**Kick-off: unmanned survey boat**

Our survey customers measure river, harbour and reservoir beds from hired launches. This ties up a crew and keeps them out of shallow water. They want a small battery-driven boat that follows planned lines by itself and logs depth against satellite position. We plan 200 a year, as a middle-priced professional product. Choice of processes and suppliers is open.

**Transport and handling**
- With masts off, it fits an estate car: 1,250 x 650 x 550 mm.
- Two people carry it: 25 kg at most, without payload.
- The battery is changed on the bank without tools. A damaged drive unit is changed there with hand tools, without cutting cables.

**On the water**
- Survey speed is 1.5 to 2 m/s, for 4 hours on one charge at a mean draw of 200 W.
- It turns on the spot and comes home against a 3 m/s current.
- It draws 200 mm at most with payload, and works among weed and off concrete slipways.
- If holed in one place, it stays afloat and upright with its payload, so that it can be fetched.

**Survey equipment**
- Single-beam soundings down to 80 m. Depth and position must refer to the same point in plan, with no offset to enter.
- The satellite antenna has the surveyors' 5/8-11 thread.
- Customers add up to 10 kg of their own equipment, on four M6 screws at 60 x 80 mm.
- The operator gets data and a live picture of the water ahead and to both sides, from 2 km in clear sight.

**Environment and supply**
- Fresh and salt water, full sun, sealing to IP67.
- The supply is 29.6 V nominal, as in the customers' other equipment.

## Design

## What the brief turns into

- **Weight afloat:** I budget 19 kg for the boat. With 10 kg of payload that is 29 kg, or 285 N. One handle may have to take all of it on a slipway; its seat in the 2.5 mm shell is to be load-tested.
- **Energy:** 200 W x 4 h = 800 Wh. Lead-acid at about 35 Wh/kg would weigh 23 kg, nearly the whole limit. A lithium-ion pack of 29.6 V and 30 Ah holds 888 Wh and weighs 5.2 kg.
- **Position:** antenna and transducer must stand on one vertical line, with the transducer in undisturbed water.

## A centre hull for the sounder, side hulls for the drives

| Choice | Taken | Alternative | Why it loses |
|---|---|---|---|
| Hull form | trimaran | catamaran | no hull on the centre line; the transducer would hang on a strut, exposed to weed and slipway |
| Steering | two thrusters 344 mm apart | one screw and a rudder | a 100 x 100 mm rudder at 1.5 m/s gives about 11 N, or 5 N m at 0.44 m, and nothing at rest |
| Motor | flooded, inside the propeller hub | dry, with a shaft through the hull | a worn shaft seal lets water into the boat |
| Shells | vacuum-formed ASA | hand laminate; rotomoulded polyethylene | laminate is lighter but slow to make; polyethylene bonds poorly to bulkheads |

The transducer lies flush in a flat of the keel at X 611, ahead of the thruster intakes. The antenna pole stands above it, also at X 611. At 5 degrees of heel the antenna's base, 550 mm up, moves 48 mm sideways (550 x sin 5°). The control board's inertial sensor reads that heel.

The keel rises toward the stern, so that the stern floats deep and the ducts stay flooded. The hull-deck seam is at Z 179, above the estimated loaded waterline of 158 at the ducts.

## Staying up with a hole in it

Watertight bulkheads at X 138 and X 717 make three compartments. Foam adds about 9 L: 1.1 in the bow, 3.0 amidships and 5.1 under the stern well. Foam alone can't carry 29 kg; it works together with the two dry compartments. The bulkhead at X 515 is open, and carries the battery tray and main fuse.

The well's floor lies at Z 204 and is open aft, so spray runs off. Payload screws stand astride the aft bulkhead, which holds up the thin floor there.

## Thrust, and where it goes

Each motor gives 1.15 N m at 5,800 rpm: 1.15 x 607 rad/s = 700 W. If 65 % of that reaches the jet, the 68 mm nozzle gives (4 x 1,000 x 0.00363 x 455²)^⅓ = about 140 N at standstill.

| Item | Needs | Has |
|---|---|---|
| Turning, one thruster | some moment at rest | 140 N x 0.172 m = 24 N m |
| Jet speed | above the 3 m/s current | √(140 / 3.63) = 6.2 m/s |
| Front bearing, 626 | 140 N either way | about 220 N |
| Propeller's three M3 screws | 1.8 N m / 14 mm = 129 N of friction | about 450 N, at 1 kN each and a friction of 0.15 |
| Speed controller | 30 A | 60 A |
| Camera tilt | 50 g x 20 mm = 0.01 N m | 0.03 N m |

The magnet ring turns a steel bell, and the propeller is screwed straight onto that bell. So the shaft carries thrust but no drive torque. The 79 mm propeller runs with about 1.2 mm of tip gap. A screen with 8.5 mm slots guards the intake.

In salt water, stainless steel and aluminium need barrier paste between them. A zinc anode on each hub has its own screws, so it can waste away without loosening the propeller.

## Pieces, and what 200 boats a year can pay for

| Pieces | Material | Process | What it asks of the shape |
|---|---|---|---|
| Hull, deck, hatch | ASA, 2.5 mm | vacuum forming, routing | draft, rounded corners |
| Bulkheads | ABS, 2.5 mm | laser | flat outlines |
| Battery tray, shelf, brackets, screens | aluminium 5052 | laser, some bent | one thickness each |
| Ducts | PA6-GF30 | injection moulding | draft from a parting line, a slide for the feet |
| Nose cones | PA12 | powder printing | drain holes |
| Stator bases | aluminium 6061 | turning, milling | bearing seats on one axis |
| Bells, shafts, collars | stainless 316 | turning | round forms |
| Propellers | aluminium A356 | investment casting | stock on the fitted faces |
| Drive box | aluminium A356 | sand casting | tapered walls, posts and pads |
| Module housings, box lid | aluminium 6061 | milling | cutter radii |
| Buoyancy blocks | closed-cell foam | sawing | plain blocks |

Injection moulds for metre-long shells would not pay at this volume. A duct mould can: it makes 400 ducts a year, each with five vanes and a tail cone in one piece.

Motors, bearings, camera, radios, transducer, antennas, battery, controllers, stop button and sealed plugs are bought.

## Keeping water out and leads reachable

Screws through the shells mostly enter blind nuts or blocks bonded inside. Foam gaskets under modules, camera and box lid are squeezed from 3 to 2 mm, with steel spacers as stops. Membrane vents stop temperature changes from drawing water past the gaskets.

Main current runs from the battery through a 100 A fuse, a panel socket and the main switch to the power board in the drive box. Each thruster cable runs outside the hull to a plug on that box. Its cores pass round the duct's lip, so motor, cable and plug come out together.

The signal lead crosses the aft compartment in a sealed conduit. Module leads hang in loops, long enough to lift a module out and unplug it.

## Assembly and service

1. Bond the transducer well, drains, nuts, fore and main bulkheads, tray, and bow and side foam into the hull.
2. Fit out the deck upside down, with the aft bulkhead and stern foam, then bond it on.
3. Build the thrusters on the bench and screw them into their tunnels.
4. Fit drive box, modules, battery, hatch and pole.

To change the battery, two rubber latches free the hatch, and the camera is unplugged. The 138 x 160 mm pack passes the 151 x 218 mm opening and slides aft under two hand-buckled straps. A thruster comes off with four M5 screws and one plug.

## Check against the brief

| Target | Verdict |
|---|---|
| 1,250 x 650 x 550 mm | met: 1,101 x 550 x 470, over nozzles, rail and camera |
| 25 kg | to be weighed: budget 19 kg; dense foam and heavy shells could bring it near 22 |
| Battery without tools | met |
| Drive unit with hand tools, no cutting | met |
| 4 hours at 200 W | to be tested: 888 / 200 = 4.4 h on paper. 1.5 to 2 m/s at that draw isn't shown until the hull's drag is measured |
| Turning on the spot, 3 m/s current | to be tested; drag above 3 m/s must first be worked out against the thrust left there |
| 200 mm draft | to be tested: estimate 158 mm |
| Weed and slipways | to be tested |
| Afloat when holed | missed if the hole crosses a watertight bulkhead; to be tested for one compartment |
| 80 m depth | to be tested: 200 kHz, 5 degree beam |
| No offset in plan | met with the boat level: both at X 611, Y 0. At 5 degrees of heel or trim they are 48 mm apart, and the spot sounded at 80 m is 7.0 m off (80 x tan 5°); the correction for both is to be worked out and tested |
| 5/8-11 antenna thread | met: stud of 15.875 mm, 11 threads per inch |
| 10 kg on four M6 | screw pattern met at 60 x 80 mm; load to be tested |
| 2 km links, live picture | range to be tested; camera pans 175 degrees each way |
| IP67, salt water, sun | to be tested |
| 29.6 V supply | met |
| Middle price at 200 a year | not costed |

Weak spots still open:

- At full power the pack lasts 888 / (61 x 29.6) = 0.49 h. To come 2 km home against 3 m/s in that time, the boat must do 4.1 m/s through the water. If its drag forbids that, the pack must grow or the buyer be asked for a shorter range; if it can't pass 3 m/s at all, only more thrust or less drag helps.
- Peak torque of 1.8 N m would raise thrust to about 220 N, all that the front bearing may take. That leaves no margin: the controllers must be limited to the rated 30 A, or a stronger bearing fitted.
- Going astern, the shaft is held by a collar that relies on the grip of one M3 set screw. The shaft needs a drilled seat for a dog-point screw.
- A flooded stern trims the boat by an estimated 14 degrees, with little roll stiffness left. It can then only be fetched in. Its righting moment with payload must be worked out, and foam added high in the stern's sides if it won't stay upright.

## A stop away from the propellers, and a hole across a bulkhead

The main switch is on the drive box's aft wall, close to the thrusters, so nobody should have to reach for it in an emergency. A latching stop button stands on top of the control module at X 453, 425 mm ahead of the ducts. It breaks a 12 V loop that crosses the control board as plain copper and returns by the signal plug's seventh pole. On the power board, that loop holds on one transistor switch for each speed controller. Pressing the button cuts both supplies, whatever the control board does, and so does a broken signal lead. A transistor can fail closed, so the open loop also blocks the throttle pulses, without which the controllers stop.

A hole across a watertight bulkhead floods two compartments, and there the brief's need is missed. More foam must go in, at a cost in weight and room for leads, until a test shows the loaded boat afloat and upright with both flooded. Its volume and place have to be worked out for a hole at either bulkhead.

The model that follows doesn't have this foam yet, and that holds up its release.

design.py (build123d, millimetres) builds the pieces and their assembly, and ends with product, the parts list, where each made piece names the folder of its shop programs. Its other words: bodies: what moves as one, the first standing still; joins: how the copies of a body hold; joints: a tree, each at 0 in the pose drawn; after: joints that move first; holds_by: the pair that keeps a setting, or hand, or load; stops: copies that meet at the end of a range; cables: drawn only; order: each copy with the way it comes from, and how far; show: about six seconds of the product at work; comes_out: pulls right out; carries: the load of its use; yearly: how many are made in a year; spec: the ratings, loads, sizes and flows of such a product; drives: what moves each axis; tools: tool points with their payload. Part 1 of 4:

FILE: design.py
"""Unmanned survey boat: a trimaran with two ducted thrusters, an echo sounder under a GNSS pole, and a pan-tilt camera.

X runs aft from the bow's shoulders, Y to starboard, Z up from the keel.
"""

import functools
import math

from build123d import *


UP = Vector(0, 0, 1)
ON_FLOOR = (Align.CENTER, Align.CENTER, Align.MIN)
HANGING = (Align.CENTER, Align.CENTER, Align.MAX)
SIDES = PORT, STARBOARD = -1, 1
PITCH = {2.5: 0.45, 3: 0.5, 4: 0.7, 5: 0.8, 6: 1}
CLEARANCE = {2.5: 2.9, 3: 3.4, 4: 4.5, 5: 5.5, 6: 6.6}
SINK = {3: 6.8, 4: 9.1}  # countersinks for ISO 10642
GASKET_T, GASKET_SET, SPACER_D = 3, 2, 8  # closed-cell foam, free and squeezed; its screws bear on steel spacers
BOND = 0.1  # glue line

# ---------------------------------------------------------------- hull and deck
WALL = 2.5
CORNER_GAIN = 0.4  # what the plug's corners are rounder than an even wall would make them
SEAM_Z, FLANGE_W, FLANGE_R = 179, 12, 1.9  # the bonded flanges
SEAM_PINS, SEAM_PIN_D = [(420, -266), (640, 266)], 3  # they set the deck on the hull, under the rail
PLAN = [(11, 131, 30), (300, 271, 400), (740, 271, 2000), (1046, 255, 18)]  # the flange's corners: x, half beam, radius
STEM = (-34, 0, 230)  # and its corner on the centre line
TRANSOM_X, TRANSOM_DRAFT, TRANSOM_R = 1035, 3, 4
ROOF_Z = 96  # of the thruster tunnels; at the transom it lifts clear of the brackets' bends
# Hull lines: x, then (y, z) of the keel's edge, the wing tunnel's two corners, the side hull's inner chine, the thruster
# tunnel's two corners, and the two edges of the side keel. The centre hull runs out aft, so that the stern floats deep
HULL_LINES = [
    (-14, (10, 183), (24, 190), (36, 192), (48, 194), (58, 195), (68, 196), (78, 197), (96, 198)),
    (14, (10, 153), (36, 167), (50, 171), (63, 173), (73, 175), (83, 177), (93, 178), (112, 181)),
    (46, (11, 118), (50, 146), (64, 160), (76, 163), (85, 164), (94, 164), (103, 164), (122, 165)),
    (82, (14, 79), (70, 118), (86, 150), (97, 156), (104, 157), (111, 157), (118, 157), (137, 158)),
    (130, (22, 57), (90, 98), (108, 140), (120, 150), (127, 151), (134, 151), (141, 151), (159, 153)),
    (205, (38, 54), (108, 87), (128, 122), (145, 134), (154, 133), (163, 132), (172, 131), (190, 132)),
    (285, (54, 53), (116, 80), (138, 102), (163, 108), (176, 107), (188, 107), (200, 107), (216, 109)),
    (350, (62, 43), (116, 71), (138, 88), (164, 82), (178, 80), (191, 79), (204, 79), (226, 82)),
    (410, (66, 24), (112, 58), (134, 74), (160, 66), (175, 63), (190, 62), (205, 62), (232, 67)),
    (520, (66, 0), (104, 50), (123, 64), (149, 50), (167, 48), (186, 47), (205, 47), (236, 53)),
    (620, (66, 0), (98, 48), (114, 57), (135, 41), (152, 40), (190, 40), (210, 40), (238, 46)),
    (700, (62, 0), (84, 56), (100, 60), (124, 42), (137, 60), (206, 60), (221, 39), (241, 42)),
    (780, (44, 42), (60, 84), (76, 86), (115, 58), (126, ROOF_Z), (218, ROOF_Z), (223, 39), (243, 39)),
    (850, (28, 84), (44, 100), (64, 101), (114, 64), (126, ROOF_Z), (218, ROOF_Z), (223, 39), (242, 39)),
    (940, (20, 102), (38, 108), (60, 108), (114, 66), (126, ROOF_Z), (218, ROOF_Z), (222, 43), (239, 43)),
    (1050, (18, 107), (36, 111), (58, 111), (114, 67), (126, ROOF_Z + 2), (218, ROOF_Z + 2), (221, 48), (236, 48)),
]
HULL_EASING = (20, 18, 18, 14, 14, 14, 12, 12, 0)
# Deck lines: x, the knuckle (y, z), and the cabin side (y at the modules' seat, z of its foot)
CABIN_HALF, CABIN_DRAFT = 120.5, 7
SIDE_KNUCKLE = (222, 275)
DECK_LINES = [
    (-10, (74, 263), (52, 274)),
    (65, (110, 265), (88, 276)),
    (140, (147, 267), (CABIN_HALF, 277)),
    (215, (183, 270), (CABIN_HALF, 279)),
    (300, (211, 274), (CABIN_HALF, 291)),
    (400, SIDE_KNUCKLE, (CABIN_HALF, 300)),
    (700, SIDE_KNUCKLE, (CABIN_HALF, 305)),
    (860, (219, 273), (CABIN_HALF, 305)),
    (1050, (211, 270), (CABIN_HALF, 305)),
]
DECK_EASING, DECK_R = (0, 9, 9, 0), 6  # edges as tight as the sheet forms
HATCH_SEAT_Z, MODULE_SEAT_Z = 322, 344
BOW_X, BOW_RAKE, BOW_R, BOW_TOP_R = -17, 28, 250, 17  # the crowned bow, from the seam up
NOSE = (-37, 292), (133, 343)  # the foredeck ahead of the hatch
BRIDGE = (313, 371), (345, 374)  # the strip between hatch and modules
QUARTER = (700, 317), (955, 282)  # the side decks aft
DECK_PROFILE = [(NOSE[0][0], 150), NOSE[0], (*NOSE[1], 8), (134, HATCH_SEAT_Z, 4), (311, HATCH_SEAT_Z, 4), (*BRIDGE[0], 8), (*BRIDGE[1], 8),
                (346.5, MODULE_SEAT_Z, 4), (560, MODULE_SEAT_Z, 150), (*QUARTER[0], 900), (*QUARTER[1], 21), (1060, 150)]
WELL_X, WELL_Z, WELL_HALF, WELL_DRAFT, WELL_R, WELL_CORNER_R = 536, 204, 103, 2, 8, 14
RAIL_H, RAIL_OUT, RAIL_IN, RAIL_GROOVE, RAIL_GROOVE_PITCH = 22, 4, 10.5, (1.2, 0.6), 6
FENDER_END_X, FENDER_Z, FENDER_IN = 215, (165, 192), 8.5
DISH_L, DISH_H, DISH_DEPTH = 132, 52, 3.5  # room for the knuckles behind each side handle
DISH_ALONG, DISH_ACROSS = (((size / 2) ** 2 + DISH_DEPTH**2) / (2 * DISH_DEPTH) for size in (DISH_L, DISH_H))  # its radii
DRAIN_Z, DRAIN_D, DRAIN_FLANGE_D = 130, 16, 34  # the aft compartment drains through the transom
# The middle compartment drains through the flat of the keel, where its limber holes lead; the plug lies flush
KEEL_DRAIN_X, KEEL_DRAIN_SPIGOT_D, KEEL_DRAIN_FLANGE, KEEL_DRAIN_BOSS_D, KEEL_DRAIN_H = 676, 28, (42, 2), 24, 16
KEEL_DRAIN_PORT_D, KEEL_DRAIN_PORT_Z = 6, 8
KEEL_PLUG_COLLAR, KEEL_PLUG_L, KEEL_PLUG_SEAT_D = (21, 3), 12, 21.5  # DIN 908 M16 x 1.5
VENT_D, DECK_VENT_Y, DECK_VENT_Z = 12, 55, 290
POWER_SOCKET_Y, POWER_SOCKET_Z = -64, 254  # in the well's front wall
PAYLOAD_X, PAYLOAD_HOLES = 718, (60, 80)  # four M6 in the well's floor, astride the aft bulkhead

# ---------------------------------------------------------------- hatch, latches, camera, handles
HATCH_X, HATCH_L, HATCH_W, HATCH_R, HATCH_EDGE_R, HATCH_DRAFT = 222.5, 171, 238, 14, 10, 4
HATCH_GASKET_T, HATCH_RIM_Z = 4, HATCH_SEAT_Z + 2.8  # the latches squeeze the gasket by 30 %
COAMING_GAP, COAMING_W, COAMING_H = 1.5, 6, 10
HATCH_OPENING = (HATCH_L - 2 * (WALL + COAMING_GAP + COAMING_W), HATCH_W - 2 * (WALL + COAMING_GAP + COAMING_W))
CAMERA_X, CAMERA_Z, CAMERA_LEAN = 250, 367, 5
HATCH_BREAK_X, HATCH_BREAK_R, HATCH_NOSE_Z = 182, 60, 341
CAMERA_PCD, CAMERA_CABLE_D, CAMERA_EYE_Z = 90, 20, 61
CAMERA_JACK = (12, 8, 12)  # RJ45
CAMERA_SEAL_D, CAMERA_SEAL_W, CAMERA_SEAL_EAR_D = 84, 6, 16  # a narrow ring, which the thin hatch can squeeze, with an ear round each screw
LATCH_X, LATCH_W, LATCH_T, LATCH_WINDOW, LATCH_SCREWS, KEEPER_V, LATCH_PIVOT = 213, 27, 10, 12, (-14, -25), 21, (-34, 9)
KEEPER_SEAL_T, LATCH_STRETCH = 1, 2.8  # the seal as squeezed; the stretch pulls with about 50 N
HANDLE_X, HANDLE_Z, HANDLE_SPAN, HANDLE_CAP_D, HANDLE_SEAT = 554, 231, 208, 38, 6
BOW_HANDLE_X, BOW_HANDLE_SPAN, BOW_HANDLE_CAP_D = 105, 140, 32
HANDLE_CAP_H, HANDLE_SLEEVE, HANDLE_RIB, HANDLE_RIB_PITCH = 10, 0.8, (1.2, 0.6), 3.5

# ---------------------------------------------------------------- inside the hull
# The fore and aft bulkheads are watertight: with any one of the three compartments flooded, the loaded boat is meant to float upright on the other two and the foam, which is to be tested
BULKHEAD_T, FORE_BULKHEAD_X, BEARER_X, MAIN_BULKHEAD_X = 2.5, 138, 364, 515
AFT_BULKHEAD_X = PAYLOAD_X - BULKHEAD_T / 2
FORE_VENT_AT, AFT_VENT_AT = (98, 290), (135, 270)
BEARER_W, BEARER_LIMBER_Z = 200, 53
# The battery is lowered through the hatch onto the tray's front end, and slid aft between its lips
BATTERY, BATTERY_HANDLE = (138, 160, 135), (110, 20, 28)
TRAY_Z, TRAY_T, TRAY_R, TRAY_PLAY, TRAY_LIP, TRAY_FLANGE, TRAY_FLANGE_W, TRAY_WINDOW = 94, 1.5, 2, 1, 12, 22, 110, (90, 110)
TRAY_FLAT = MAIN_BULKHEAD_X - FORE_BULKHEAD_X - BULKHEAD_T - BOND - 2 * (TRAY_R + TRAY_T)
TRAY_W, TRAY_LIP_L = BATTERY[1] + 2 * (TRAY_PLAY - TRAY_R), 340
BATTERY_X, BATTERY_TOP = MAIN_BULKHEAD_X - TRAY_T - BATTERY[0] / 2, TRAY_Z + TRAY_T + BATTERY[2]
STRAP_W, STRAP_T, STRAP_Y, STRAP_SLOT = 25, 1.2, 60, (4, 27)
FUSE_AT, FUSE_SCREW_PITCH, FUSE_EAR_T = (-125, 170), 80, 4
# The signal lead crosses the aft compartment in a watertight conduit. With the boat closed, it is pushed in through the deck's gland, and its crimped
# contacts are then clicked into their housing under the control module; it is renewed the same way. The gland screws in from outside and has no nut
CONDUIT_D, CONDUIT_WALL, CONDUIT_R, CONDUIT_RISER, CONDUIT_RUN = 12, 1, 36, 24, 390
CONDUIT_HOLE_D, CONDUIT_NOTCH_W, CONDUIT_BUSH = 12.6, 14, (8, 13, 1.5, 8)  # the bush's bore, its collar's diameter and thickness, its length in the tube
GLAND_BOSS_D, GLAND_BOSS_L, GLAND_BOSS_FLANGE, GLAND_BOSS_THREAD, GLAND_BOSS_SOCKET = 18, 26, (24, 2), 10.5, (CONDUIT_D + 2 * BOND, 12)
HAND_HOLE, HAND_HOLE_Z, CUT_OUT_W = (90, 84), 166, 190
BULKHEAD_WINDOWS = [((0, 58), (110, 36)), *(((side * 185, 84), (70, 36)) for side in SIDES)]  # middle, size
SIDE_FOAM, SIDE_FOAM_AT = (180, 60, 140), (182, 184)  # ahead of the main bulkhead, where it holds up the bow
BOW_FOAM, BOW_FOAM_Z = (60, 160, 110), 215
STERN_FOAM, STERN_FOAM_X, STERN_FOAM_RELIEF = (150, 450, 75), 935, (22, 14)  # it hangs under the well's floor, so that the bilge runs free to the drain
POLE_PLATE = (116, 188, 6)
BLIND_NUT = {4: (18, 2, 9, 12), 5: (26, 2, 10, 13), 6: (34, 3, 13, 16)}  # flange's diameter and thickness, boss's diameter, length behind the shell
BLIND_HOLE = {4: (10.5, 12), 5: (11.5, 13), 6: (14, 16)}  # depth of thread and of drill
PILOT_D, PILOT_HOLE = {4: 6.8, 5: 7.8, 6: 8.8}, {4: 7, 5: 8, 6: 9}  # each nut's pilot goes through the shell
LATCH_BLOCK, LATCH_BLOCK_PITCH, LATCH_BLOCK_HOLE = (25, 14, 14), LATCH_SCREWS[0] - LATCH_SCREWS[1], (10, 11.5)
BEAM_W, BEAM_H, BEAM_FOOT, BEAM_R = 12, 12, (30, 16), 5  # under the seam between the modules

# ---------------------------------------------------------------- sounder and GNSS pole
POLE_X, POLE_D, POLE_WALL, POLE_TOP_Z = 611, 25, 1.5, 548
SOCKET_D, SOCKET_BORE, SOCKET_DEPTH, SOCKET_FLANGE_D, SOCKET_FLANGE_T, SOCKET_PCD, SOCKET_SCREW_Z = 38, 25.3, 40, 64, 6, 51, 30
SOCKET_DRAIN_D = 3
STUD_D, STUD_PITCH, STUD_L, STUD_COLLAR, STUD_PLUG = 15.875, 25.4 / 11, 16, 2, 20  # 5/8-11 UNC, the surveyor's thread
STUD_HOLLOW = (18, 16)
TRANSDUCER_D, TRANSDUCER_H, TRANSDUCER_STEM = 60, 32, 20
POT_D, POT_BORE, POT_FLANGE_D, POT_FLANGE_T = 68, 60.4, 84, 4
POT_CEILING, POT_H = TRANSDUCER_H, TRANSDUCER_H + 5  # the transducer's face is flush with the keel, and sealant fills the gap round it
POT_HOLE_D, STEM_HOLE_D = POT_D + 0.4, TRANSDUCER_STEM + 0.5

# ---------------------------------------------------------------- electronics modules
MODULE_W, MODULE_H, MODULE_TOP, MODULE_WALL, MODULE_END, MODULE_EAR, MODULE_R, MODULE_CHAMFER = 232, 29, 3.5, 3.2, 9, 13, 3, 1.5
MODULE_Z = MODULE_SEAT_Z + GASKET_SET
CONTROL_X, CONTROL_L, RADIO_X, RADIO_L = 410, 121, 497.5, 51
MODULE_SCREW_IN, MODULE_SCREW_Y = 8.5, 101
GRIP_MARGIN, GRIP_H, GRIP_DEPTH, GRIP_R, GRIP_DRAIN, GRIP_CHAMFER = 6, 17, 6, 3.5, (10, 2.5), 1.5
MODULE_OPENING_W, MODULE_LAND = 176, 11
ROD_Y, DATA_ROD_X, DATA_ROD_L, VIDEO_ROD_L, FERRULE_L = -82, -32, 334, 474, 92
FERRULE_SEAMS, WHIP_FERRULE_L, PUCK_SEAM_Z, SEAM_GROOVE = (26, 30), 15, 7, 0.4
N_D, N_PITCH, N_HOLE = 15.875, 25.4 / 24, 16.2  # N type, 5/8-24 UNEF
TNC_D, TNC_PITCH, TNC_HOLE = 11.11, 25.4 / 28, 8.5  # TNC, 7/16-28 UNEF
# Sockets with a square flange: its side and thickness, pitch and size of its four screws, diameter and length of the body behind
FLANGES = {"N": (25.4, 2, 18.3, 3, 15.9, 16), "TNC": (17.5, 2, 12.7, 2.5, 8, 15), "thruster": (34, 2, 26, 3, 20, 19), "power": (42, 4, 32, 3, 28, 12)}
TNC_GASKET_T, TNC_GASKET_SET = 0.8, 0.65  # free and squeezed
TNC_X, WHIP_Y, COAX_Y = 328, -75, 85  # the coax socket stands in line with the whip
PUCK_X, PUCK_SCREW_Y, PUCK_CABLE_D = 8, 18, 6
STOP_AT, STOP_D, STOP_TAIL = (43, 70), 16, 14  # the stop button, on the control module and well ahead of the propellers
BOSS_D, BOSS_Z, BOSS_THREAD, BOSS_DRILL = 9, 12, 8, 10
BOARD_T, STACK_BOARD, STACK_HOLES = 1.6, (82, 100), (72, 90)
POST_GAP = 2.5  # on every layer, a board's copper keeps this far from the rim of the boss or post that it is screwed on
STACK_POST, SOUNDER_POST, SHELF, SHELF_T = 35, 10, (86, 166), 1.5
UNIT, UNIT_PITCH, UNIT_SCREW_PITCH, SHELF_CABLE_HOLE = (60, 44), 56, 44, (40, 8)
VIDEO_RADIO_Y, VIDEO_RADIO_PITCH = 10, 116

# ---------------------------------------------------------------- drive box
BOX_X, BOX_Z = 913, WELL_Z + GASKET_SET  # it stands on four spacers, so that the well drains under it
BOX_L, BOX_W, BOX_H, BOX_WALL, BOX_FLOOR, BOX_R, BOX_DRAFT, BOX_LIP, BOX_LIP_H = 234, 178, 88, 3.5, 3.5, 9, 1.5, 3, 7
LID_L, LID_W, LID_H, LID_TOP, LID_SKIRT, LID_R, LID_NOSE, LID_BEVEL, LID_CHAMFER = 248, 192, 20, 3, 3, 12, 10, 30, 1.5
LID_Z = BOX_Z + BOX_H + GASKET_SET + LID_TOP
LID_RIM_BREAK = 0.4  # on all edges of the rim, where the fingers lift the lid
LID_POCKET, LID_POCKET_R, LID_POCKET_DEPTH, LID_POCKET_X, LID_POCKET_COUNT, LID_RIB = (45, 68), 9, 1.5, -12, (4, 2), 4
LID_NOSE_SLOT, LID_NOSE_SLOT_X, LID_NOSE_SLOT_DEPTH = (180, 7), -126.5, 8
LID_SCREWS = [(x, y) for x in (-106, -35, 35, 106) for y in (-85, 85)]
LUG_W, LUG_H, LUG_REACH = 20, 15, 10  # 6 of gasket seal each screw's hole from the inside
BOX_SCREWS_X, BOX_SCREW_Y, BOX_SEAT_Z, BOX_SEAL = (-92, 72), 55, 6, (4.5, 7, 1)
POWER_BOARD, POWER_HOLES, POWER_X, POWER_Z, POWER_POST_D = (160, 72), (150, 62), -22, 14, 8
ESC, ESC_X, ESC_Y, ESC_PITCH, ESC_Z = (76, 34, 24), -10, 56, 88, 11
ESC_PAD, ESC_PAD_HOLLOW = (100, 36), (74, 30)  # the controllers lie on milled pads, in heat paste
MAIN_GLAND_Y, MAIN_GLAND_Z, MAIN_GLAND_D = -50, 44, 25
THRUSTER_SOCKET_X, THRUSTER_SOCKET_Z, THRUSTER_SOCKET_D = 90, 52, FLANGES["thruster"][4]
SWITCH_Y, SWITCH_Z, SWITCH_D, SWITCH_FLATS, SWITCH_L = -38, 46, 22, 20, 24
BOX_VENT_Z = 60
SIGNAL_SOCKET_AT, SIGNAL_SOCKET_D, SIGNAL_SOCKET_FLATS = (99, -55), 17, 15.4
DECK_GLAND_AT, DECK_GLAND_D = (936, -138), 12

# ---------------------------------------------------------------- thrusters; z runs aft from the duct's lip, y up
THRUSTER_Y, DUCT_X, DUCT_D, DUCT_BORE, DUCT_L, NOZZLE_D, NOZZLE_BORE = 172, 878, 90, 82, 198, 75, 68  # the lip stands square, without a fairing
THRUSTER_Z, WAIST_Z, THROAT_Z, DUCT_PARTING_Z, DUCT_DRAFT = DUCT_D / 2, 100, 124, 56, 0.6
BRACKET_T, BRACKET_W, BRACKET_R, BRACKET_X, BRACKET_LEG, BRACKET_SCREW_UP = 3, 50, 3, 808, 42, 26
ROOF_SCREW_X, BRACKET_PITCH, BRACKET_ACCESS_D, FOOT_Y = 818, 28, 9, ROOF_Z - BRACKET_T - THRUSTER_Z
FOOT_SCREWS, FOOT_D = [(x, z) for x in (-16, 16) for z in (52, 84)], 12
BRACKET_SHIM = (5.3, 15, 1.2)  # nylon washers hold the bracket's leg off the transom's formed corner
INSERT_HOLE, INSERT_KNURL, INSERT_L = 5.6, 6.3, 5.7  # heat-set insert M4
DAM_Z, DAM_T, DAM_FOOT_Z = 65, 6, 68  # it shuts the tunnel over the duct, so that no air is drawn in from the transom
SCREEN_T, SCREEN_R, SCREEN_FLANGE, SCREEN_ANGLE, SCREEN_L, SCREEN_W, SCREEN_SLOT, SCREEN_BAR = 3, 3, 22, 62, 90, 80, 8.5, 3
HUB_D, BASE_Z, BASE_T, ARM_W, ARM_D, BASE_SPIGOT_D, BASE_SPIGOT_L = 48, 28, 12, 7, 83.5, 43, 3
TUBE_D, TUBE_SHOULDER_D, TUBE_BORE, TUBE_END_Z = 16.95, 20, 12, 80
NOSE_SCREW_R, NOSE_SCREW_ANGLE, NOSE_L, NOSE_WALL = 16, 135, 40, 2.5
NOSE_WELL_D, NOSE_NOTCH_Z = 6.2, 9  # each screw's well opens outward in a notch, so that its wall ends 2 thick
NOSE_DRAIN_D, NOSE_DRAIN_Z, NOSE_DRAIN_ANGLES = 3, BASE_Z - 4, (180, 270)  # one lies at the bottom on either side of the boat
# The front bearing, a 626, takes the thrust both ways (140 N of the 220 that it may); the rear one, an MR148, only guides. Both seats are N7
FRONT_BEARING, REAR_BEARING, SEAT_GRIP = (6, 19, 6), (8, 14, 4), 0.01
FRONT_BEARING_Z, REAR_BEARING_Z = BASE_Z + 3, TUBE_END_Z - REAR_BEARING[2]
CIRCLIP_T, CIRCLIP_GROOVE, CIRCLIP_GROOVE_W = 1, 20, 1.1  # DIN 472 19 x 1
STATOR_D, STATOR_BORE, STATOR_Z, STATOR_L, WINDING_L = 36, 17, 47, 28, 3
RING_D, RING_BORE, AIR_GAP, RING_Z = 44, 41, 0.5, (45, 84)
BELL_Z, BELL_BORE, BELL_PCD, BELL_SPIGOT_D = (81, 89), 9, 28, RING_BORE - 0.06
SHAFT_SEAT_D, SHAFT_HEAD, SHAFT_FLAT, COLLAR_D, COLLAR_L, COLLAR_BODY_L = 9.04, (12, 2), 0.5, 14, 11, 7
COLLAR_Z = FRONT_BEARING_Z - COLLAR_L
SHAFT_Z, SHAFT_END_D, SHAFT_WAIST_D = COLLAR_Z - 1, 5.97, 7.9
PROP_D, PROP_PITCH, PROP_BLADES, PROP_HUB_D, PROP_BORE, PROP_Z, PROP_EYE = 79, 84, 3, 49, 44.1, (41, 92), 13
BLADE_Z, BLADE_SPAN, PROP_TIP_ROUND = 66, 90, 5
# The propeller is screwed straight onto the bell, with its screws' heads sunk under the anode; the anode has screws of its own and carries no load
ANODE_D, ANODE_T, HUB_SINK, HUB_SCREW_SUNK = 36, 3, 7.2, 0.24
TAIL_Z, TAIL_L, TAIL_WALL, VANES = 96, 48, 2.5, 5
# The cable ends in a boot outside the duct. Its three cores run on, one behind the other, under a fin of the nose cone and round
# the duct's lip: motor, cable and plug draw out together, and the cone lifts off the cores
CABLE_R, THRUSTER_CABLE_D, CORE_D, CORE_PITCH = 53.5, 12, 3.7, 3.8
BOOT_D, BOOT_Z, CUP_WALL = 13.4, (6, 20), 1.5
FIN_T, FIN_WALL, FIN_END_Z = 7.4, 1.5, 20
LEAD_R, LEAD_SPREAD, LEAD_HOLE_D = 14.5, 24, 4.5
CORE_RUN = [(CABLE_R, BOOT_Z[0]), (CABLE_R, -16), (31, -16), (LEAD_R, 6), (LEAD_R, BASE_Z)]  # (r, z) of the middle core


# ================================================================ outlines
def rounded(corners, grow=0):
    """The face inside corners (u, v) or (u, v, radius), listed anticlockwise, grown all round by grow."""
    points = [Vector(*corner[:2]) for corner in corners]
    ways = [(b - a).normalized() for a, b in zip(points, points[1:] + points[:1])]
    runs = []
    for k, (point, corner) in enumerate(zip(points, corners)):
        before, after = ways[k - 1], ways[k]
        turn = math.atan2(before.cross(after).Z, before.dot(after))
        point += (before + after).cross(UP).normalized() * grow / math.cos(turn / 2)
        radius = max(corner[2] + grow * math.copysign(1, turn), 0) if len(corner) > 2 else 0
        leg = radius * abs(math.tan(turn / 2))
        runs.append((point - before * leg, before, point + after * leg))
    edges = []
    for (start, way, end), (onward, *_) in zip(runs, runs[1:] + runs[:1]):
        if (end - start).length > 1e-6:
            edges.append(Edge.make_tangent_arc(start, way, end))
        if (onward - end).length > 1e-6:
            edges.append(Edge.make_line(end, onward))
    return Face(Wire(edges))


def oblong(length, width, radius, grow=0):
    return rounded([(x * length / 2, y * width / 2, radius) for x, y in ((-1, -1), (1, -1), (1, 1), (-1, 1))], grow)


def symmetric(half):
    """The corners of an outline from those of its half at positive v, listed toward smaller u."""
    return [(u, -v, *rest) for u, v, *rest in half[::-1]] + list(half)


def meridian(*corners):
    """The half section (r, z) of a round piece, ready to revolve about Z."""
    return Plane.XZ * rounded(corners)


def grid(length, width):
    return [(x * length / 2, y * width / 2) for x in (-1, 1) for y in (-1, 1)]


def ends(span):
    return [-span / 2, span / 2]


def flatted(d, flats):
    """A round barrel or hole with two flats, which keep it from turning."""
    with BuildSketch() as outline:
        Circle(d / 2)
        Rectangle(flats, d, mode=Mode.INTERSECT)
    return outline.face()


def keyed_hole(d, flats):
    """The hole for such a barrel."""
    with BuildSketch() as outline:
        add(flatted(d + 0.5, flats + 0.3))
        fillet(outline.vertices().filter_by(lambda vertex: abs(vertex.X) > flats / 2), 3)
    return outline.face()


def polar(radius, count, start=0):
    return [(radius * math.cos(a), radius * math.sin(a)) for a in (math.radians(start + 360 * k / count) for k in range(count))]


def tan(degrees):
    return math.tan(math.radians(degrees))


def plan(grow=0):
    """The outline of the flanges, seen from above."""
    return rounded([*symmetric(PLAN[::-1]), STEM], grow)


def half_beam(x):
    """Half the width of the shells where they meet their flanges."""
    lines = [(y0, (y1 - y0) / (x1 - x0), x0) for (x0, y0, _), (x1, y1, _) in zip(PLAN, PLAN[1:])]
    y, slope = min((y0 + m * (x - x0), m) for y0, m, x0 in lines)
    for (xc, yc, radius), (_, m0, _), (_, m1, _) in zip(PLAN[1:], lines, lines[1:]):
        a0, a1 = math.atan(m0), math.atan(m1)
        leg = radius * math.tan((a0 - a1) / 2)
        centre = Vector(xc - leg * math.cos(a0) + radius * math.sin(a0), yc - leg * math.sin(a0) - radius * math.cos(a0))
        if -math.sin(a0) < (sine := (x - centre.X) / radius) < -math.sin(a1):
            y, slope = centre.Y + radius * math.sqrt(1 - sine**2), math.tan(math.asin(sine))
    return y - FLANGE_W * math.hypot(1, slope)


def faired(table, x):
    """The points of a table of lines at x, on curves that pass through its rows and never overshoot them."""
    xs = [row[0] for row in table]
    flat = [[v for point in row[1:] for v in point] for row in table]
    rates = [[(v - u) / (x1 - x0) for u, v in zip(a, b)] for a, b, x0, x1 in zip(flat, flat[1:], xs, xs[1:])]
    slopes = [rates[0], *([2 * p * q / (p + q) if p * q > 0 else 0 for p, q in zip(a, b)] for a, b in zip(rates, rates[1:])), rates[-1]]
    k = min(max(sum(x >= v for v in xs) - 1, 0), len(xs) - 2)
    h = xs[k + 1] - xs[k]
    t = (x - xs[k]) / h
    row = [(1 + 2 * t) * (1 - t) ** 2 * a + t * (1 - t) ** 2 * h * p + t * t * (3 - 2 * t) * b + t * t * (t - 1) * h * q
           for a, b, p, q in zip(flat[k], flat[k + 1], slopes[k], slopes[k + 1])]
    return [Vector(*point) for point in zip(row[::2], row[1::2])]


def hull_chain(x):
    """The corners of the hull's starboard half at x, from the keel to just above the seam."""
    keel, *rest = faired(HULL_LINES, x)
    top = Vector(half_beam(x) + 2, SEAM_Z + 22)
    return [Vector(0, keel.Y), keel, *rest, top, Vector(0, top.Y)]


def deck_chain(x):
    """The corners of the deck's starboard half at x, from just below the seam to above the cabin."""
    knuckle, (cabin, crease_z, _) = faired(DECK_LINES, x)
    sheer = Vector(half_beam(x), SEAM_Z)
    foot = sheer + (sheer - knuckle) * (12 / (knuckle.Y - SEAM_Z))
    crease, top = (Vector(cabin + (MODULE_SEAT_Z - z) * tan(CABIN_DRAFT), z) for z in (crease_z, MODULE_SEAT_Z + 50))
    return [Vector(0, foot.Y), foot, knuckle, crease, top, Vector(0, top.Y)]


def eased(chain_at, x, easing, share, wall):
    """Start, pole and end of the curve at each corner of a chain, which takes at most share of each side.
    wall moves the skin inward, square to its surface."""
    chain, ahead, astern = chain_at(x), chain_at(x - 0.5), chain_at(x + 0.5)
    sides = [b - a for a, b in zip(chain, chain[1:])]
    poles, legs = [], []
    for k, ease in enumerate(easing, 1):
        before, after = sides[k - 1].normalized(), sides[k].normalized()
        way, half_turn = (before + after).normalized(), math.atan2(before.cross(after).Z, before.dot(after)) / 2
        inset = lambda along: wall * math.hypot(1, UP.cross(along).dot(astern[k] - ahead[k]))
        if not ease:
            poles.append(chain[k] + UP.cross(after if k == 1 else before) * inset(after if k == 1 else before))
            legs.append((0, 0))
            continue
        mean, slip = (inset(before) + inset(after)) / 2, (inset(before) - inset(after)) * math.sin(half_turn) / (2 * math.sin(half_turn) ** 2 + 0.001)
        poles.append(chain[k] + UP.cross(way) * mean / math.cos(half_turn) + way * slip)
        legs.append([ease * math.tanh(share * side.length / ease) - mean * math.tan(half_turn) for side in sides[k - 1:k + 1]])
    ways = [(b - a).normalized() for a, b in zip(poles, poles[1:])]
    return [(pole - before * back, pole, pole + after * on) for pole, (back, on), before, after in zip(poles, legs, [sides[0].normalized(), *ways], ways + ways[-1:])]


def hull_section(x, wall):
    corners = eased(hull_chain, x, HULL_EASING, 0.36, wall)
    corners += [tuple(Vector(-p.X, p.Y) for p in corner[::-1]) for corner in corners[::-1]]
    edges = []
    for corner, onward in zip(corners, corners[1:] + corners[:1]):
        if corner[0] != corner[2]:
            edges.append(Edge.make_bezier(*corner))
        edges.append(Edge.make_line(corner[2], onward[0]))
    return Face(Wire(edges))


def deck_section(x, wall):
    foot, *middle, top = eased(deck_chain, x, DECK_EASING, 0.24, wall)
    poles = [foot[0], *(p for start, pole, end in middle for p in (start * 2 - pole, pole, end * 2 - pole)), top[0]]
    side = Edge.make_bspline(poles, [0, 0, *range(len(poles) - 1), len(poles) - 2, len(poles) - 2], 2)
    other = side.mirror(Plane.YZ)
    return Face(Wire([side, Edge.make_line(side @ 1, other @ 1), other, Edge.make_line(other @ 0, side @ 0)]))


def stations(first, last, count, crowding=0):
    """Places from first to last; crowding draws them toward both ends."""
    return [first + (last - first) * (t - crowding * math.sin(math.tau * t) / math.tau) for t in (k / (count - 1) for k in range(count))]


def bend(width, angle, radius, thickness):
    """A bend in sheet that lies on z = 0 and folds up from x = 0 on."""
    edge = Plane.YZ * Pos(0, thickness / 2) * Face.make_rect(width, thickness)
    return Solid.revolve(edge, angle, Axis((0, 0, radius + thickness), (0, -1, 0)))


def past_bend(angle, radius, thickness):
    """Where the sheet goes on after that bend."""
    return Pos(0, 0, radius + thickness) * Rot(0, -angle, 0) * Pos(0, 0, -radius - thickness)


# ================================================================ seats: origin on the outer face, z outward
def seat(origin, outward, x_dir=(1, 0, 0)):
    return Location(Plane(origin, x_dir=x_dir, z_dir=outward))


def on_slope(line, x, y):
    """A seat on a straight stretch of the deck's profile."""
    (x0, z0), (x1, z1) = line
    return seat((x, y, z0 + (z1 - z0) * (x - x0) / (x1 - x0)), (z0 - z1, 0, x1 - x0), (x1 - x0, 0, z1 - z0))


def transom_seat(y, z):
    return seat((TRANSOM_X - (SEAM_Z - z) * tan(TRANSOM_DRAFT), y, z), (1, 0, -tan(TRANSOM_DRAFT)), (0, 1, 0))


def handle_seat(side):
    lean = (half_beam(HANDLE_X) - SIDE_KNUCKLE[0]) / (SIDE_KNUCKLE[1] - SEAM_Z)
    return seat((HANDLE_X, side * (half_beam(HANDLE_X) - (HANDLE_Z - SEAM_Z) * lean), HANDLE_Z), (0, side, lean), (-side, 0, 0))


def latch_seat(side):
    y = CABIN_HALF + (MODULE_SEAT_Z - HATCH_SEAT_Z) * tan(CABIN_DRAFT)
    return seat((LATCH_X, side * y, HATCH_SEAT_Z), (0, side, tan(CABIN_DRAFT)), (-side, 0, 0))


def keeper_seat(side):
    z = HATCH_SEAT_Z + KEEPER_V
    return seat((LATCH_X, side * (HATCH_W / 2 - (z - HATCH_RIM_Z) * tan(HATCH_DRAFT)), z), (0, side, tan(HATCH_DRAFT)), (-side, 0, 0))


def box_wall(outward, along, z):
    """A seat on a wall of the drive box, in the box's own frame."""
    out = Vector(*outward)
    across = Vector(abs(out.Y), abs(out.X))
    reach = (BOX_L if out.X else BOX_W) / 2 - (BOX_H - z) * tan(BOX_DRAFT)
    return seat(out * reach + across * along + UP * z, out - UP * tan(BOX_DRAFT), across)


def well_front(y, z):
    return seat((WELL_X - (z - WELL_Z) * tan(WELL_DRAFT), y, z), (1, 0, tan(WELL_DRAFT)), (0, 1, 0))


def flange_screws(kind):
    return grid(FLANGES[kind][2], FLANGES[kind][2])


def thruster_seat(side):
    return seat((DUCT_X, side * THRUSTER_Y, THRUSTER_Z), (1, 0, 0), (0, 1, 0))


def pair(place, pitch):
    return [place * Pos(side * pitch / 2, 0) for side in SIDES]


FLIP = Rot(180, 0, 0)
CAMERA_SEAT = Pos(CAMERA_X, 0, CAMERA_Z) * Rot(0, -CAMERA_LEAN, 0)
BOW_HANDLE_SEAT = on_slope(NOSE, BOW_HANDLE_X, 0) * Rot(0, 0, -90)
WHIP_SEAT, COAX_SEAT = (on_slope(BRIDGE, TNC_X, y) for y in (WHIP_Y, COAX_Y))
DECK_GLAND_SEAT = on_slope(QUARTER, *DECK_GLAND_AT)
DECK_VENT_SEAT, POWER_SOCKET = well_front(DECK_VENT_Y, DECK_VENT_Z), well_front(POWER_SOCKET_Y, POWER_SOCKET_Z)
PAYLOAD_BOLTS = [Pos(PAYLOAD_X + x, y, WELL_Z) for x, y in grid(*PAYLOAD_HOLES)]
POLE_SEAT = Pos(POLE_X, 0, WELL_Z)
DRAIN_SEAT, KEEL_DRAIN = transom_seat(0, DRAIN_Z), Pos(KEEL_DRAIN_X, 0)
GLAND_BOSS = DECK_GLAND_SEAT * Pos(0, 0, -WALL - BOND)
CONDUIT = GLAND_BOSS * Pos(0, 0, GLAND_BOSS_SOCKET[1] - GLAND_BOSS_L)
CONDUIT_MOUTH = CONDUIT * seat((-CONDUIT_R - CONDUIT_RUN, 0, -CONDUIT_RISER - CONDUIT_R), (-1, 0, 0), (0, 1, 0))
BRACKET_ANGLE = 90 - TRANSOM_DRAFT
BRACKET_BEND_X = transom_seat(0, ROOF_Z).position.X + BRACKET_SHIM[2] - BRACKET_R * tan(BRACKET_ANGLE / 2)
BRACKET_SCREW_Z = ROOF_Z + (BRACKET_R * tan(BRACKET_ANGLE / 2) + BRACKET_SCREW_UP) * math.sin(math.radians(BRACKET_ANGLE))
ROOF_SEATS = [seat((ROOF_SCREW_X, side * THRUSTER_Y, ROOF_Z), (0, 0, -1), (0, 1, 0)) for side in SIDES]
TRANSOM_SEATS = [transom_seat(side * THRUSTER_Y, BRACKET_SCREW_Z) for side in SIDES]
THRUSTER_BOLTS = [p for place in ROOF_SEATS + TRANSOM_SEATS for p in pair(place, BRACKET_PITCH)]
MODULES = [(CONTROL_X, CONTROL_L), (RADIO_X, RADIO_L)]
MODULE_SCREWS_X = [x + end * (length / 2 - MODULE_SCREW_IN) for x, length in MODULES for end in (-1, 1)]
BEAM_X, BEAM_PITCH = sum(MODULE_SCREWS_X[1:3]) / 2, MODULE_SCREWS_X[2] - MODULE_SCREWS_X[1]
CAMERA_SCREWS = polar(CAMERA_PCD / 2, 3, 60)
SOCKET_SCREWS = polar(SOCKET_PCD / 2, 4, 45)

# Drilled holes: place, diameter
HULL_HOLES = [*((p, PILOT_HOLE[5]) for p in THRUSTER_BOLTS), (DRAIN_SEAT, DRAIN_D + 0.5), (KEEL_DRAIN * FLIP, KEEL_DRAIN_SPIGOT_D + 0.5),
              *((Pos(*at, SEAM_Z), SEAM_PIN_D - 0.1) for at in SEAM_PINS)]
DECK_HOLES = [
    *((p, PILOT_HOLE[6]) for side in SIDES for p in pair(handle_seat(side), HANDLE_SPAN)),
    *((p, PILOT_HOLE[6]) for p in pair(BOW_HANDLE_SEAT, BOW_HANDLE_SPAN) + PAYLOAD_BOLTS),
    *((latch_seat(side) * Pos(0, v), CLEARANCE[4]) for side in SIDES for v in LATCH_SCREWS),
    *((Pos(x, side * MODULE_SCREW_Y, MODULE_SEAT_Z), PILOT_HOLE[4]) for x in MODULE_SCREWS_X for side in SIDES),
    *((POLE_SEAT * Pos(*at), CLEARANCE[4]) for at in SOCKET_SCREWS),
    *((Pos(BOX_X + x, side * BOX_SCREW_Y, WELL_Z), PILOT_HOLE[4]) for x in BOX_SCREWS_X for side in SIDES),
    *((place * Pos(*at), CLEARANCE[2.5]) for place in (WHIP_SEAT, COAX_SEAT) for at in flange_screws("TNC")), (WHIP_SEAT, TNC_HOLE), (COAX_SEAT, TNC_HOLE),
    *((POWER_SOCKET * Pos(*at), CLEARANCE[3]) for at in flange_screws("power")), (POWER_SOCKET, FLANGES["power"][4] + 0.5),
    (DECK_GLAND_SEAT, DECK_GLAND_D + 0.5), (DECK_VENT_SEAT, VENT_D + 0.5), *((Pos(*at, SEAM_Z + WALL), SEAM_PIN_D + 0.1) for at in SEAM_PINS),
]
HATCH_HOLES = [*((keeper_seat(side), CLEARANCE[4]) for side in SIDES), *((CAMERA_SEAT * Pos(*at), CLEARANCE[4]) for at in CAMERA_SCREWS),
               (CAMERA_SEAT, CAMERA_CABLE_D)]
BOX_SOCKET_SEATS = [box_wall((0, side), THRUSTER_SOCKET_X, THRUSTER_SOCKET_Z) for side in SIDES]
BOX_SWITCH_SEAT, BOX_VENT_SEAT, BOX_GLAND_SEAT = box_wall((1, 0), SWITCH_Y, SWITCH_Z), box_wall((-1, 0), 0, BOX_VENT_Z), box_wall((-1, 0), MAIN_GLAND_Y, MAIN_GLAND_Z)
BOX_HOLES = [*((place, THRUSTER_SOCKET_D + 0.5) for place in BOX_SOCKET_SEATS), (BOX_VENT_SEAT, VENT_D + 0.5), (BOX_GLAND_SEAT, MAIN_GLAND_D + 0.5)]


def drills(holes, wall=WALL):
    """What the drills take out of a wall."""
    return [place * Pos(0, 0, -wall - 1) * Solid.make_cylinder(d / 2, wall + 2) for place, d in holes]


def deck_openings():
    return [Pos(HATCH_X, 0, HATCH_SEAT_Z) * oblong(*HATCH_OPENING, 8),
            *(Pos(x, 0, MODULE_SEAT_Z) * oblong(length - 2 * MODULE_LAND, MODULE_OPENING_W, 8) for x, length in MODULES)]


# ================================================================ shells
def beyond(place):
    """All that lies on the +z side of a place."""
    return place * Pos(-1200, -1200) * Solid.make_box(2400, 2400, 400)


def shelled(outer, inner):
    """The skin between two solids that end in the seam."""
    rims = [[face for face in solid.faces().filter_by(GeomType.PLANE).filter_by(Plane.XY) if abs(face.center().Z - SEAM_Z) < 0.01] for solid in (outer, inner)]
    faces = [face for solid, rim in zip((outer, inner), rims) for face in solid.faces() if face not in rim]
    outlines = [Wire([edge for face in rim for edge in face.edges() if abs(edge.center().Y) > 0.01 or edge.bounding_box().size.Y > 0.01]) for rim in rims]
    return Solid(Shell([*faces, Face(outlines[0], outlines[1:])]))


def flange_root(body, z):
    """The edges along which a shell rises from its flange."""
    flange = body.faces().filter_by(GeomType.PLANE).filter_by(Plane.XY).sort_by(lambda face: abs(face.center().Z - z))[0]
    return [edge for edge in flange.edges() if plan(-2).is_inside((edge.center().X, edge.center().Y, 0))]


@functools.cache
def hull_body(wall):
    """The hull as a solid, wall inside its skin; the outer one has the flange."""
    with BuildPart() as body:
        loft([Plane.YZ.offset(x) * hull_section(x, wall) for x in stations(HULL_LINES[0][0], TRANSOM_X + 10, 54, 0.4)], clean=False)
        add([beyond(transom_seat(0, SEAM_Z) * Pos(0, 0, -wall)), beyond(Rot(90, 0, 0))], clean=False, mode=Mode.SUBTRACT)
        transom = body.faces().sort_by(Axis.X)[-1]
        fillet([edge for edge in transom.edges() if edge.center().Z < SEAM_Z and edge.center().Y > 1], TRANSOM_R - wall + CORNER_GAIN * bool(wall))
        add(beyond(Pos(0, 0, SEAM_Z if wall else SEAM_Z - WALL)), clean=False, mode=Mode.SUBTRACT)
        if not wall:
            extrude(Plane.XY.offset(SEAM_Z) * plan().split(Plane.XZ, Keep.BOTTOM), amount=WALL, dir=-UP, clean=False)
            fillet([edge for edge in flange_root(body.part, SEAM_Z - WALL) if edge.center().Y > 1], FLANGE_R)
        add(body.part.mirror(Plane.XZ), clean=False)
    return body.part


def make_hull():
    with BuildPart() as hull:
        add(shelled(hull_body(0), hull_body(WALL)), clean=False)
        add(drills([*HULL_HOLES, (Pos(POLE_X, 0, WALL), POT_HOLE_D)]), clean=False, mode=Mode.SUBTRACT)
    return hull.part


def well_body(wall):
    grow = wall * (1 - tan(WELL_DRAFT))
    outline = symmetric([(WELL_X + 600, WELL_HALF, WELL_CORNER_R), (WELL_X, WELL_HALF, WELL_CORNER_R)])
    with BuildPart() as well:
        extrude(Pos(0, 0, WELL_Z - wall) * rounded(outline, grow), amount=170, taper=-WELL_DRAFT)
        fillet(well.edges().group_by(Axis.Z)[0], WELL_R + wall)
    return well.part


def ahead_of_bow(wall):
    with BuildPart() as room, Locations(Pos(BOW_X, 0, SEAM_Z) * Rot(0, BOW_RAKE, 0)):
        Box(BOW_R, 3 * BOW_R, 600)
        with Locations((BOW_R, 0)):
            Cylinder(BOW_R - wall, 600, mode=Mode.SUBTRACT)
    return room.part


def dish(wall):
    """A spindle that dents the deck's side, from a handle's seat."""
    along, across, half = DISH_ALONG + wall, DISH_ACROSS + wall, DISH_L / 2 + 20
    end = across - along + math.sqrt(along**2 - half**2)
    with BuildPart() as spindle:
        with BuildSketch():
            with BuildLine():
                ThreePointArc((-half, end), (0, across), (half, end))
                Polyline((half, end), (half, 0), (-half, 0), (-half, end))
            make_face()
        revolve(axis=Axis.X)
    return Pos(0, 0, DISH_ACROSS - DISH_DEPTH) * spindle.part

@functools.cache
def deck_body(wall):
    """The deck as a solid, wall inside its skin; the outer one has the flange."""
    well, gain = well_body(wall), CORNER_GAIN * bool(wall)
    profile = [(x, z, *(r + gain for r in radius)) for x, z, *radius in DECK_PROFILE[::-1]]
    with BuildPart() as body:
        loft([Plane.YZ.offset(x) * deck_section(x, wall) for x in stations(-38, 1050, 35)], clean=False)
        extrude(Plane.XZ * rounded(profile, -wall), amount=300, both=True, clean=False, mode=Mode.INTERSECT)
        add(ahead_of_bow(wall), clean=False, mode=Mode.SUBTRACT)
        fillet(body.faces().sort_by(Axis.X)[0].edges().sort_by(Axis.Z)[-1], BOW_TOP_R - wall + gain)
        tops = [face for face in body.faces() if abs(face.center().Y) < 1 and face.center().Z > SEAM_Z]
        fillet([edge for face in tops for edge in face.edges() if abs(edge.center().Y) > 1], DECK_R - wall + gain)
        whole = body.part
        add(well, clean=False, mode=Mode.SUBTRACT)
        fillet(new_edges(whole, well, combined=body.part), DECK_R - wall + gain)
        add([handle_seat(side) * dish(wall) for side in SIDES], clean=False, mode=Mode.SUBTRACT)
        add(beyond(Pos(0, 0, SEAM_Z if wall else SEAM_Z + WALL) * FLIP), clean=False, mode=Mode.SUBTRACT)
        if not wall:
            extrude(Plane.XY.offset(SEAM_Z) * plan(), amount=WALL, dir=UP, clean=False)
            fillet(flange_root(body.part, SEAM_Z + WALL), FLANGE_R)
    return body.part


def make_deck():
    with BuildPart() as deck:
        add(shelled(deck_body(0), deck_body(WALL)), clean=False)
        add([*drills(DECK_HOLES), *(Solid.extrude(Pos(0, 0, 1) * face, UP * -(WALL + 2)) for face in deck_openings())], clean=False, mode=Mode.SUBTRACT)
    return deck.part


def hatch_body(wall, below=0):
    """The hatch as a solid, wall inside its skin, carried on below its rim."""
    top = lambda x: CAMERA_Z + (x - CAMERA_X) * tan(CAMERA_LEAN)
    front, rear = HATCH_X - HATCH_L / 2, HATCH_X + HATCH_L / 2
    fall = (top(HATCH_BREAK_X) - HATCH_NOSE_Z) / (HATCH_BREAK_X - front)
    crown = [(front - 20, 250), (rear + 20, 250), (rear + 20, top(rear + 20)), (HATCH_BREAK_X, top(HATCH_BREAK_X), HATCH_BREAK_R), (front - 20, HATCH_NOSE_Z - 20 * fall)]
    with BuildPart() as body:
        foot = oblong(HATCH_L, HATCH_W, HATCH_R, below * tan(HATCH_DRAFT) - wall)
        extrude(Pos(HATCH_X, 0, HATCH_RIM_Z - below) * foot, amount=60 + below, taper=HATCH_DRAFT)
        extrude(Plane.XZ * rounded(crown, -wall), amount=HATCH_W, both=True, mode=Mode.INTERSECT)
        fillet([edge for edge in body.edges() if edge.bounding_box().min.Z > HATCH_RIM_Z + 5 and edge.length < HATCH_W - 15
                and not (abs(edge.center().Y) < 1 and front + 10 < edge.center().X < rear - 10)], HATCH_EDGE_R - wall)
    return body.part


def make_hatch():
    with BuildPart() as hatch:
        add(hatch_body(0))
        add([hatch_body(WALL, 1), *drills(HATCH_HOLES)], mode=Mode.SUBTRACT)
    return hatch.part


def make_hatch_coaming():
    with BuildPart() as coaming:
        extrude(oblong(HATCH_L, HATCH_W, HATCH_R, -WALL - COAMING_GAP), amount=COAMING_H)
        extrude(oblong(*HATCH_OPENING, 8), amount=COAMING_H, mode=Mode.SUBTRACT)
    return coaming.part


def make_hatch_gasket():
    with BuildPart() as gasket:
        extrude(oblong(HATCH_L, HATCH_W, HATCH_R, 0.5), amount=HATCH_GASKET_T)
        extrude(oblong(HATCH_L, HATCH_W, HATCH_R, -WALL - COAMING_GAP + BOND), amount=HATCH_GASKET_T, mode=Mode.SUBTRACT)
    return gasket.part


def bumper_body(low, high, radius):
    with BuildPart() as body:
        extrude(Plane.XY.offset(low) * plan(RAIL_OUT), amount=high - low, dir=UP)
        fillet([edge for face in body.faces().filter_by(Plane.XY) for edge in face.edges()], radius)
    return body.part


def bumper_room(low, high, inward, lip, ahead=0):
    """What hull, flanges and deck take out of a bumper."""
    with BuildPart() as room:
        extrude(Plane.XY.offset(low) * plan(-inward), amount=SEAM_Z - low, dir=UP)
        extrude(Plane.XY.offset(SEAM_Z) * plan(), amount=WALL, both=True)
        loft([Pos(-ahead, 0, SEAM_Z + WALL) * plan(-inward), Pos(-ahead, 0, high) * plan(-inward - lip)], ruled=True)
    return room.part


def make_rub_rail():
    low, high = SEAM_Z - RAIL_H / 2, SEAM_Z + RAIL_H / 2
    with BuildPart() as rail:
        add(bumper_body(low, high, 7))
        add(bumper_room(low, high, RAIL_IN, 4), mode=Mode.SUBTRACT)
        band = Face(plan(RAIL_OUT + 1).outer_wire(), [plan(RAIL_OUT - RAIL_GROOVE[1]).outer_wire()])
        for z in ends(RAIL_GROOVE_PITCH):
            extrude(Plane.XY.offset(SEAM_Z + z) * band, amount=RAIL_GROOVE[0] / 2, both=True, mode=Mode.SUBTRACT)
        split(bisect_by=Plane.YZ.offset(FENDER_END_X + 0.5), keep=Keep.TOP)
    return rail.part


def fender_body():
    return bumper_body(*FENDER_Z, 11)


def make_bow_fender():
    with BuildPart() as fender:
        add(fender_body())
        add(bumper_room(*FENDER_Z, FENDER_IN, 4.5, 3.5), mode=Mode.SUBTRACT)
        split(bisect_by=Plane.YZ.offset(FENDER_END_X), keep=Keep.BOTTOM)
    return fender.part


# ================================================================ bulkheads, foam, battery
def bulkhead_outline(x, top, gap=0.25):
    """The room inside both shells at x, up to top, less a gap for the glue."""
    with BuildSketch() as outline:
        add(hull_section(x, WALL + gap))
        split(bisect_by=Plane.XZ.offset(-min(top, SEAM_Z)), keep=Keep.TOP)
        if top > SEAM_Z:
            add(deck_section(x, WALL + gap + 0.35) & Pos(0, (SEAM_Z + top) / 2) * Face.make_rect(600, top - SEAM_Z))
    return outline.sketch


def ridge_corners(outline):
    return outline.vertices().group_by(Axis.Y)[-1]


def conduit_at(x):
    """Where the conduit's run passes through the bulkhead that starts at x, as (y, z)."""
    mouth, way = CONDUIT_MOUTH.position, CONDUIT_MOUTH.z_axis.direction
    return mouth.Y, mouth.Z + (x + BULKHEAD_T / 2 - mouth.X) * way.Z / way.X


def make_fore_bulkhead():
    with BuildPart() as bulkhead:
        with BuildSketch() as outline:
            add(bulkhead_outline(FORE_BULKHEAD_X, HATCH_SEAT_Z - WALL - BOND, BOND))
            fillet(ridge_corners(outline), DECK_R - WALL + 1)
        extrude(amount=BULKHEAD_T, dir=UP)
        with Locations(FORE_VENT_AT):
            Hole(VENT_D / 2 + 0.25)
    return bulkhead.part


def make_aft_bulkhead():
    """It carries the well's floor under the payload."""
    x, grow = AFT_BULKHEAD_X + BULKHEAD_T, WALL + BOND
    top, flare = on_slope(QUARTER, x, 0).position.Z - WALL - 0.8, 170 * tan(WELL_DRAFT)
    well = [(-WELL_HALF, WELL_Z, WELL_R), (WELL_HALF, WELL_Z, WELL_R), (WELL_HALF + flare, WELL_Z + 170), (-WELL_HALF - flare, WELL_Z + 170)]
    with BuildPart() as bulkhead:
        with BuildSketch() as outline:
            add(bulkhead_outline(x, top))
            add(rounded(well, grow), mode=Mode.SUBTRACT)
            fillet(ridge_corners(outline), DECK_R - WALL + 0.5)
        extrude(amount=BULKHEAD_T, dir=UP)
        with Locations(AFT_VENT_AT):
            Hole(VENT_D / 2 + 0.25)
        with Locations(conduit_at(AFT_BULKHEAD_X)):
            Hole(CONDUIT_HOLE_D / 2)
    return bulkhead.part


def make_battery_bearer():
    with BuildPart() as bearer:
        with BuildSketch():
            add(bulkhead_outline(BEARER_X, TRAY_Z, BOND))
            Rectangle(BEARER_W, 2 * SEAM_Z, mode=Mode.INTERSECT)
        extrude(amount=BULKHEAD_T, dir=UP)
        with Locations((0, BEARER_LIMBER_Z)):
            Hole(6)
    return bearer.part


FUSE_SCREWS = [(FUSE_AT[0], FUSE_AT[1] + y) for y in ends(FUSE_SCREW_PITCH)]


def make_main_bulkhead():
    with BuildPart() as bulkhead:
        extrude(bulkhead_outline(MAIN_BULKHEAD_X, 290), amount=BULKHEAD_T, dir=UP)
        extrude(Pos(0, BATTERY_TOP + 50) * oblong(CUT_OUT_W, 100, 10), amount=BULKHEAD_T, mode=Mode.SUBTRACT)
        extrude(Pos(0, HAND_HOLE_Z) * oblong(*HAND_HOLE, 30), amount=BULKHEAD_T, mode=Mode.SUBTRACT)  # the way to the transducer's nut
        dish_axis = (handle_seat(STARBOARD) * Pos(0, 0, DISH_ACROSS - DISH_DEPTH)).position
        with Locations([(side * dish_axis.Y, dish_axis.Z) for side in SIDES]):  # room for the handles' dishes
            Hole(DISH_ACROSS + WALL)
        with Locations((0, 12)):  # limber hole
            Hole(6)
        with Locations(conduit_at(MAIN_BULKHEAD_X)):  # the conduit comes down into this notch with the deck
            Hole(CONDUIT_NOTCH_W / 2)
            Box(CONDUIT_NOTCH_W, 50, BULKHEAD_T, align=(Align.CENTER, Align.MIN, Align.MIN), mode=Mode.SUBTRACT)
        for middle, size in BULKHEAD_WINDOWS:
            extrude(Pos(*middle) * oblong(*size, 15), amount=BULKHEAD_T, mode=Mode.SUBTRACT)
        with Locations([(side * STRAP_Y, TRAY_Z - STRAP_SLOT[0] / 2) for side in SIDES]):
            Box(*STRAP_SLOT[::-1], BULKHEAD_T, align=ON_FLOOR, mode=Mode.SUBTRACT)
        with Locations(*FUSE_SCREWS):
            Hole(PILOT_HOLE[4] / 2)
    return bulkhead.part


def make_side_foam():
    with BuildPart() as foam:
        Box(*SIDE_FOAM)
    return foam.part


def make_bow_foam():
    with BuildPart() as foam:
        Box(*BOW_FOAM)
    return foam.part


STERN_FOAM_HOLES = [(BOX_X + BOX_SCREWS_X[1] - STERN_FOAM_X, side * BOX_SCREW_Y) for side in SIDES]


def make_stern_foam():
    """z = 0 is its top; the holes take the drive box's aft nuts."""
    with BuildPart() as foam:
        Box(*STERN_FOAM, align=HANGING)
        with Locations(*STERN_FOAM_HOLES):
            Hole(STERN_FOAM_RELIEF[0] / 2, STERN_FOAM_RELIEF[1])
    return foam.part


def make_conduit():
    """It runs down from the gland's boss at z = 0, and then forward, parallel to the side deck."""
    with BuildPart() as conduit:
        with BuildLine(Plane.XZ) as path:
            FilletPolyline((0, 0), (0, -CONDUIT_RISER - CONDUIT_R), (-CONDUIT_R - CONDUIT_RUN, -CONDUIT_RISER - CONDUIT_R), radius=CONDUIT_R)
        with BuildSketch():
            Circle(CONDUIT_D / 2)
            Circle(CONDUIT_D / 2 - CONDUIT_WALL, mode=Mode.SUBTRACT)
        sweep(path=path.line)
    return conduit.part


def make_conduit_bush():
    (bore, collar_d, collar_t, length), tube = CONDUIT_BUSH, CONDUIT_D - 2 * CONDUIT_WALL + PLUG_GRIP
    with BuildPart() as bush:
        revolve(meridian((bore / 2 + 0.7, -length), (tube / 2, -length), (tube / 2, 0), (collar_d / 2, 0), (collar_d / 2, collar_t), (bore / 2, collar_t, 1), (bore / 2, -length / 2)))
    return bush.part


def make_gland_boss():
    """Its flange is bonded under the deck at z = 0; it has the gland's M12 x 1.5 above and the conduit's socket below."""
    (flange_d, flange_t), (socket_d, socket_l), (d, pitch, *_) = GLAND_BOSS_FLANGE, GLAND_BOSS_SOCKET, FITTINGS["M12"]
    body, socket, core, end = GLAND_BOSS_D / 2, socket_d / 2, (d - pitch) / 2, -GLAND_BOSS_L
    with BuildPart() as boss:
        revolve(meridian((socket + 0.4, end), (body - 0.5, end), (body, end + 0.5), (body, -flange_t), (flange_d / 2, -flange_t), (flange_d / 2, 0), (core, 0),
                         (core, end + socket_l), (socket, end + socket_l), (socket, end + 0.4)))
        Hole(d / 2, GLAND_BOSS_THREAD)
    return boss.part


def make_keel_drain_socket():
    """z = 0 is the keel's outer face. The bilge runs in through two ports just above its flange, which the plug shuts."""
    (flange_d, flange_t), spigot, boss, seat_r, seat_z = KEEL_DRAIN_FLANGE, KEEL_DRAIN_SPIGOT_D / 2, KEEL_DRAIN_BOSS_D / 2, KEEL_PLUG_SEAT_D / 2, KEEL_PLUG_COLLAR[1]
    with BuildPart() as socket:
        revolve(meridian((seat_r, 0), (spigot, 0), (spigot, WALL + BOND), (flange_d / 2, WALL + BOND), (flange_d / 2, WALL + flange_t), (boss, WALL + flange_t),
                         (boss, KEEL_DRAIN_H - 0.5), (boss - 0.5, KEEL_DRAIN_H), (DRAIN_D / 2, KEEL_DRAIN_H), (DRAIN_D / 2, seat_z), (seat_r, seat_z)))
        with Locations((0, 0, KEEL_DRAIN_PORT_Z)):
            Cylinder(KEEL_DRAIN_PORT_D / 2, flange_d, rotation=(0, 90, 0), mode=Mode.SUBTRACT)
    return socket.part
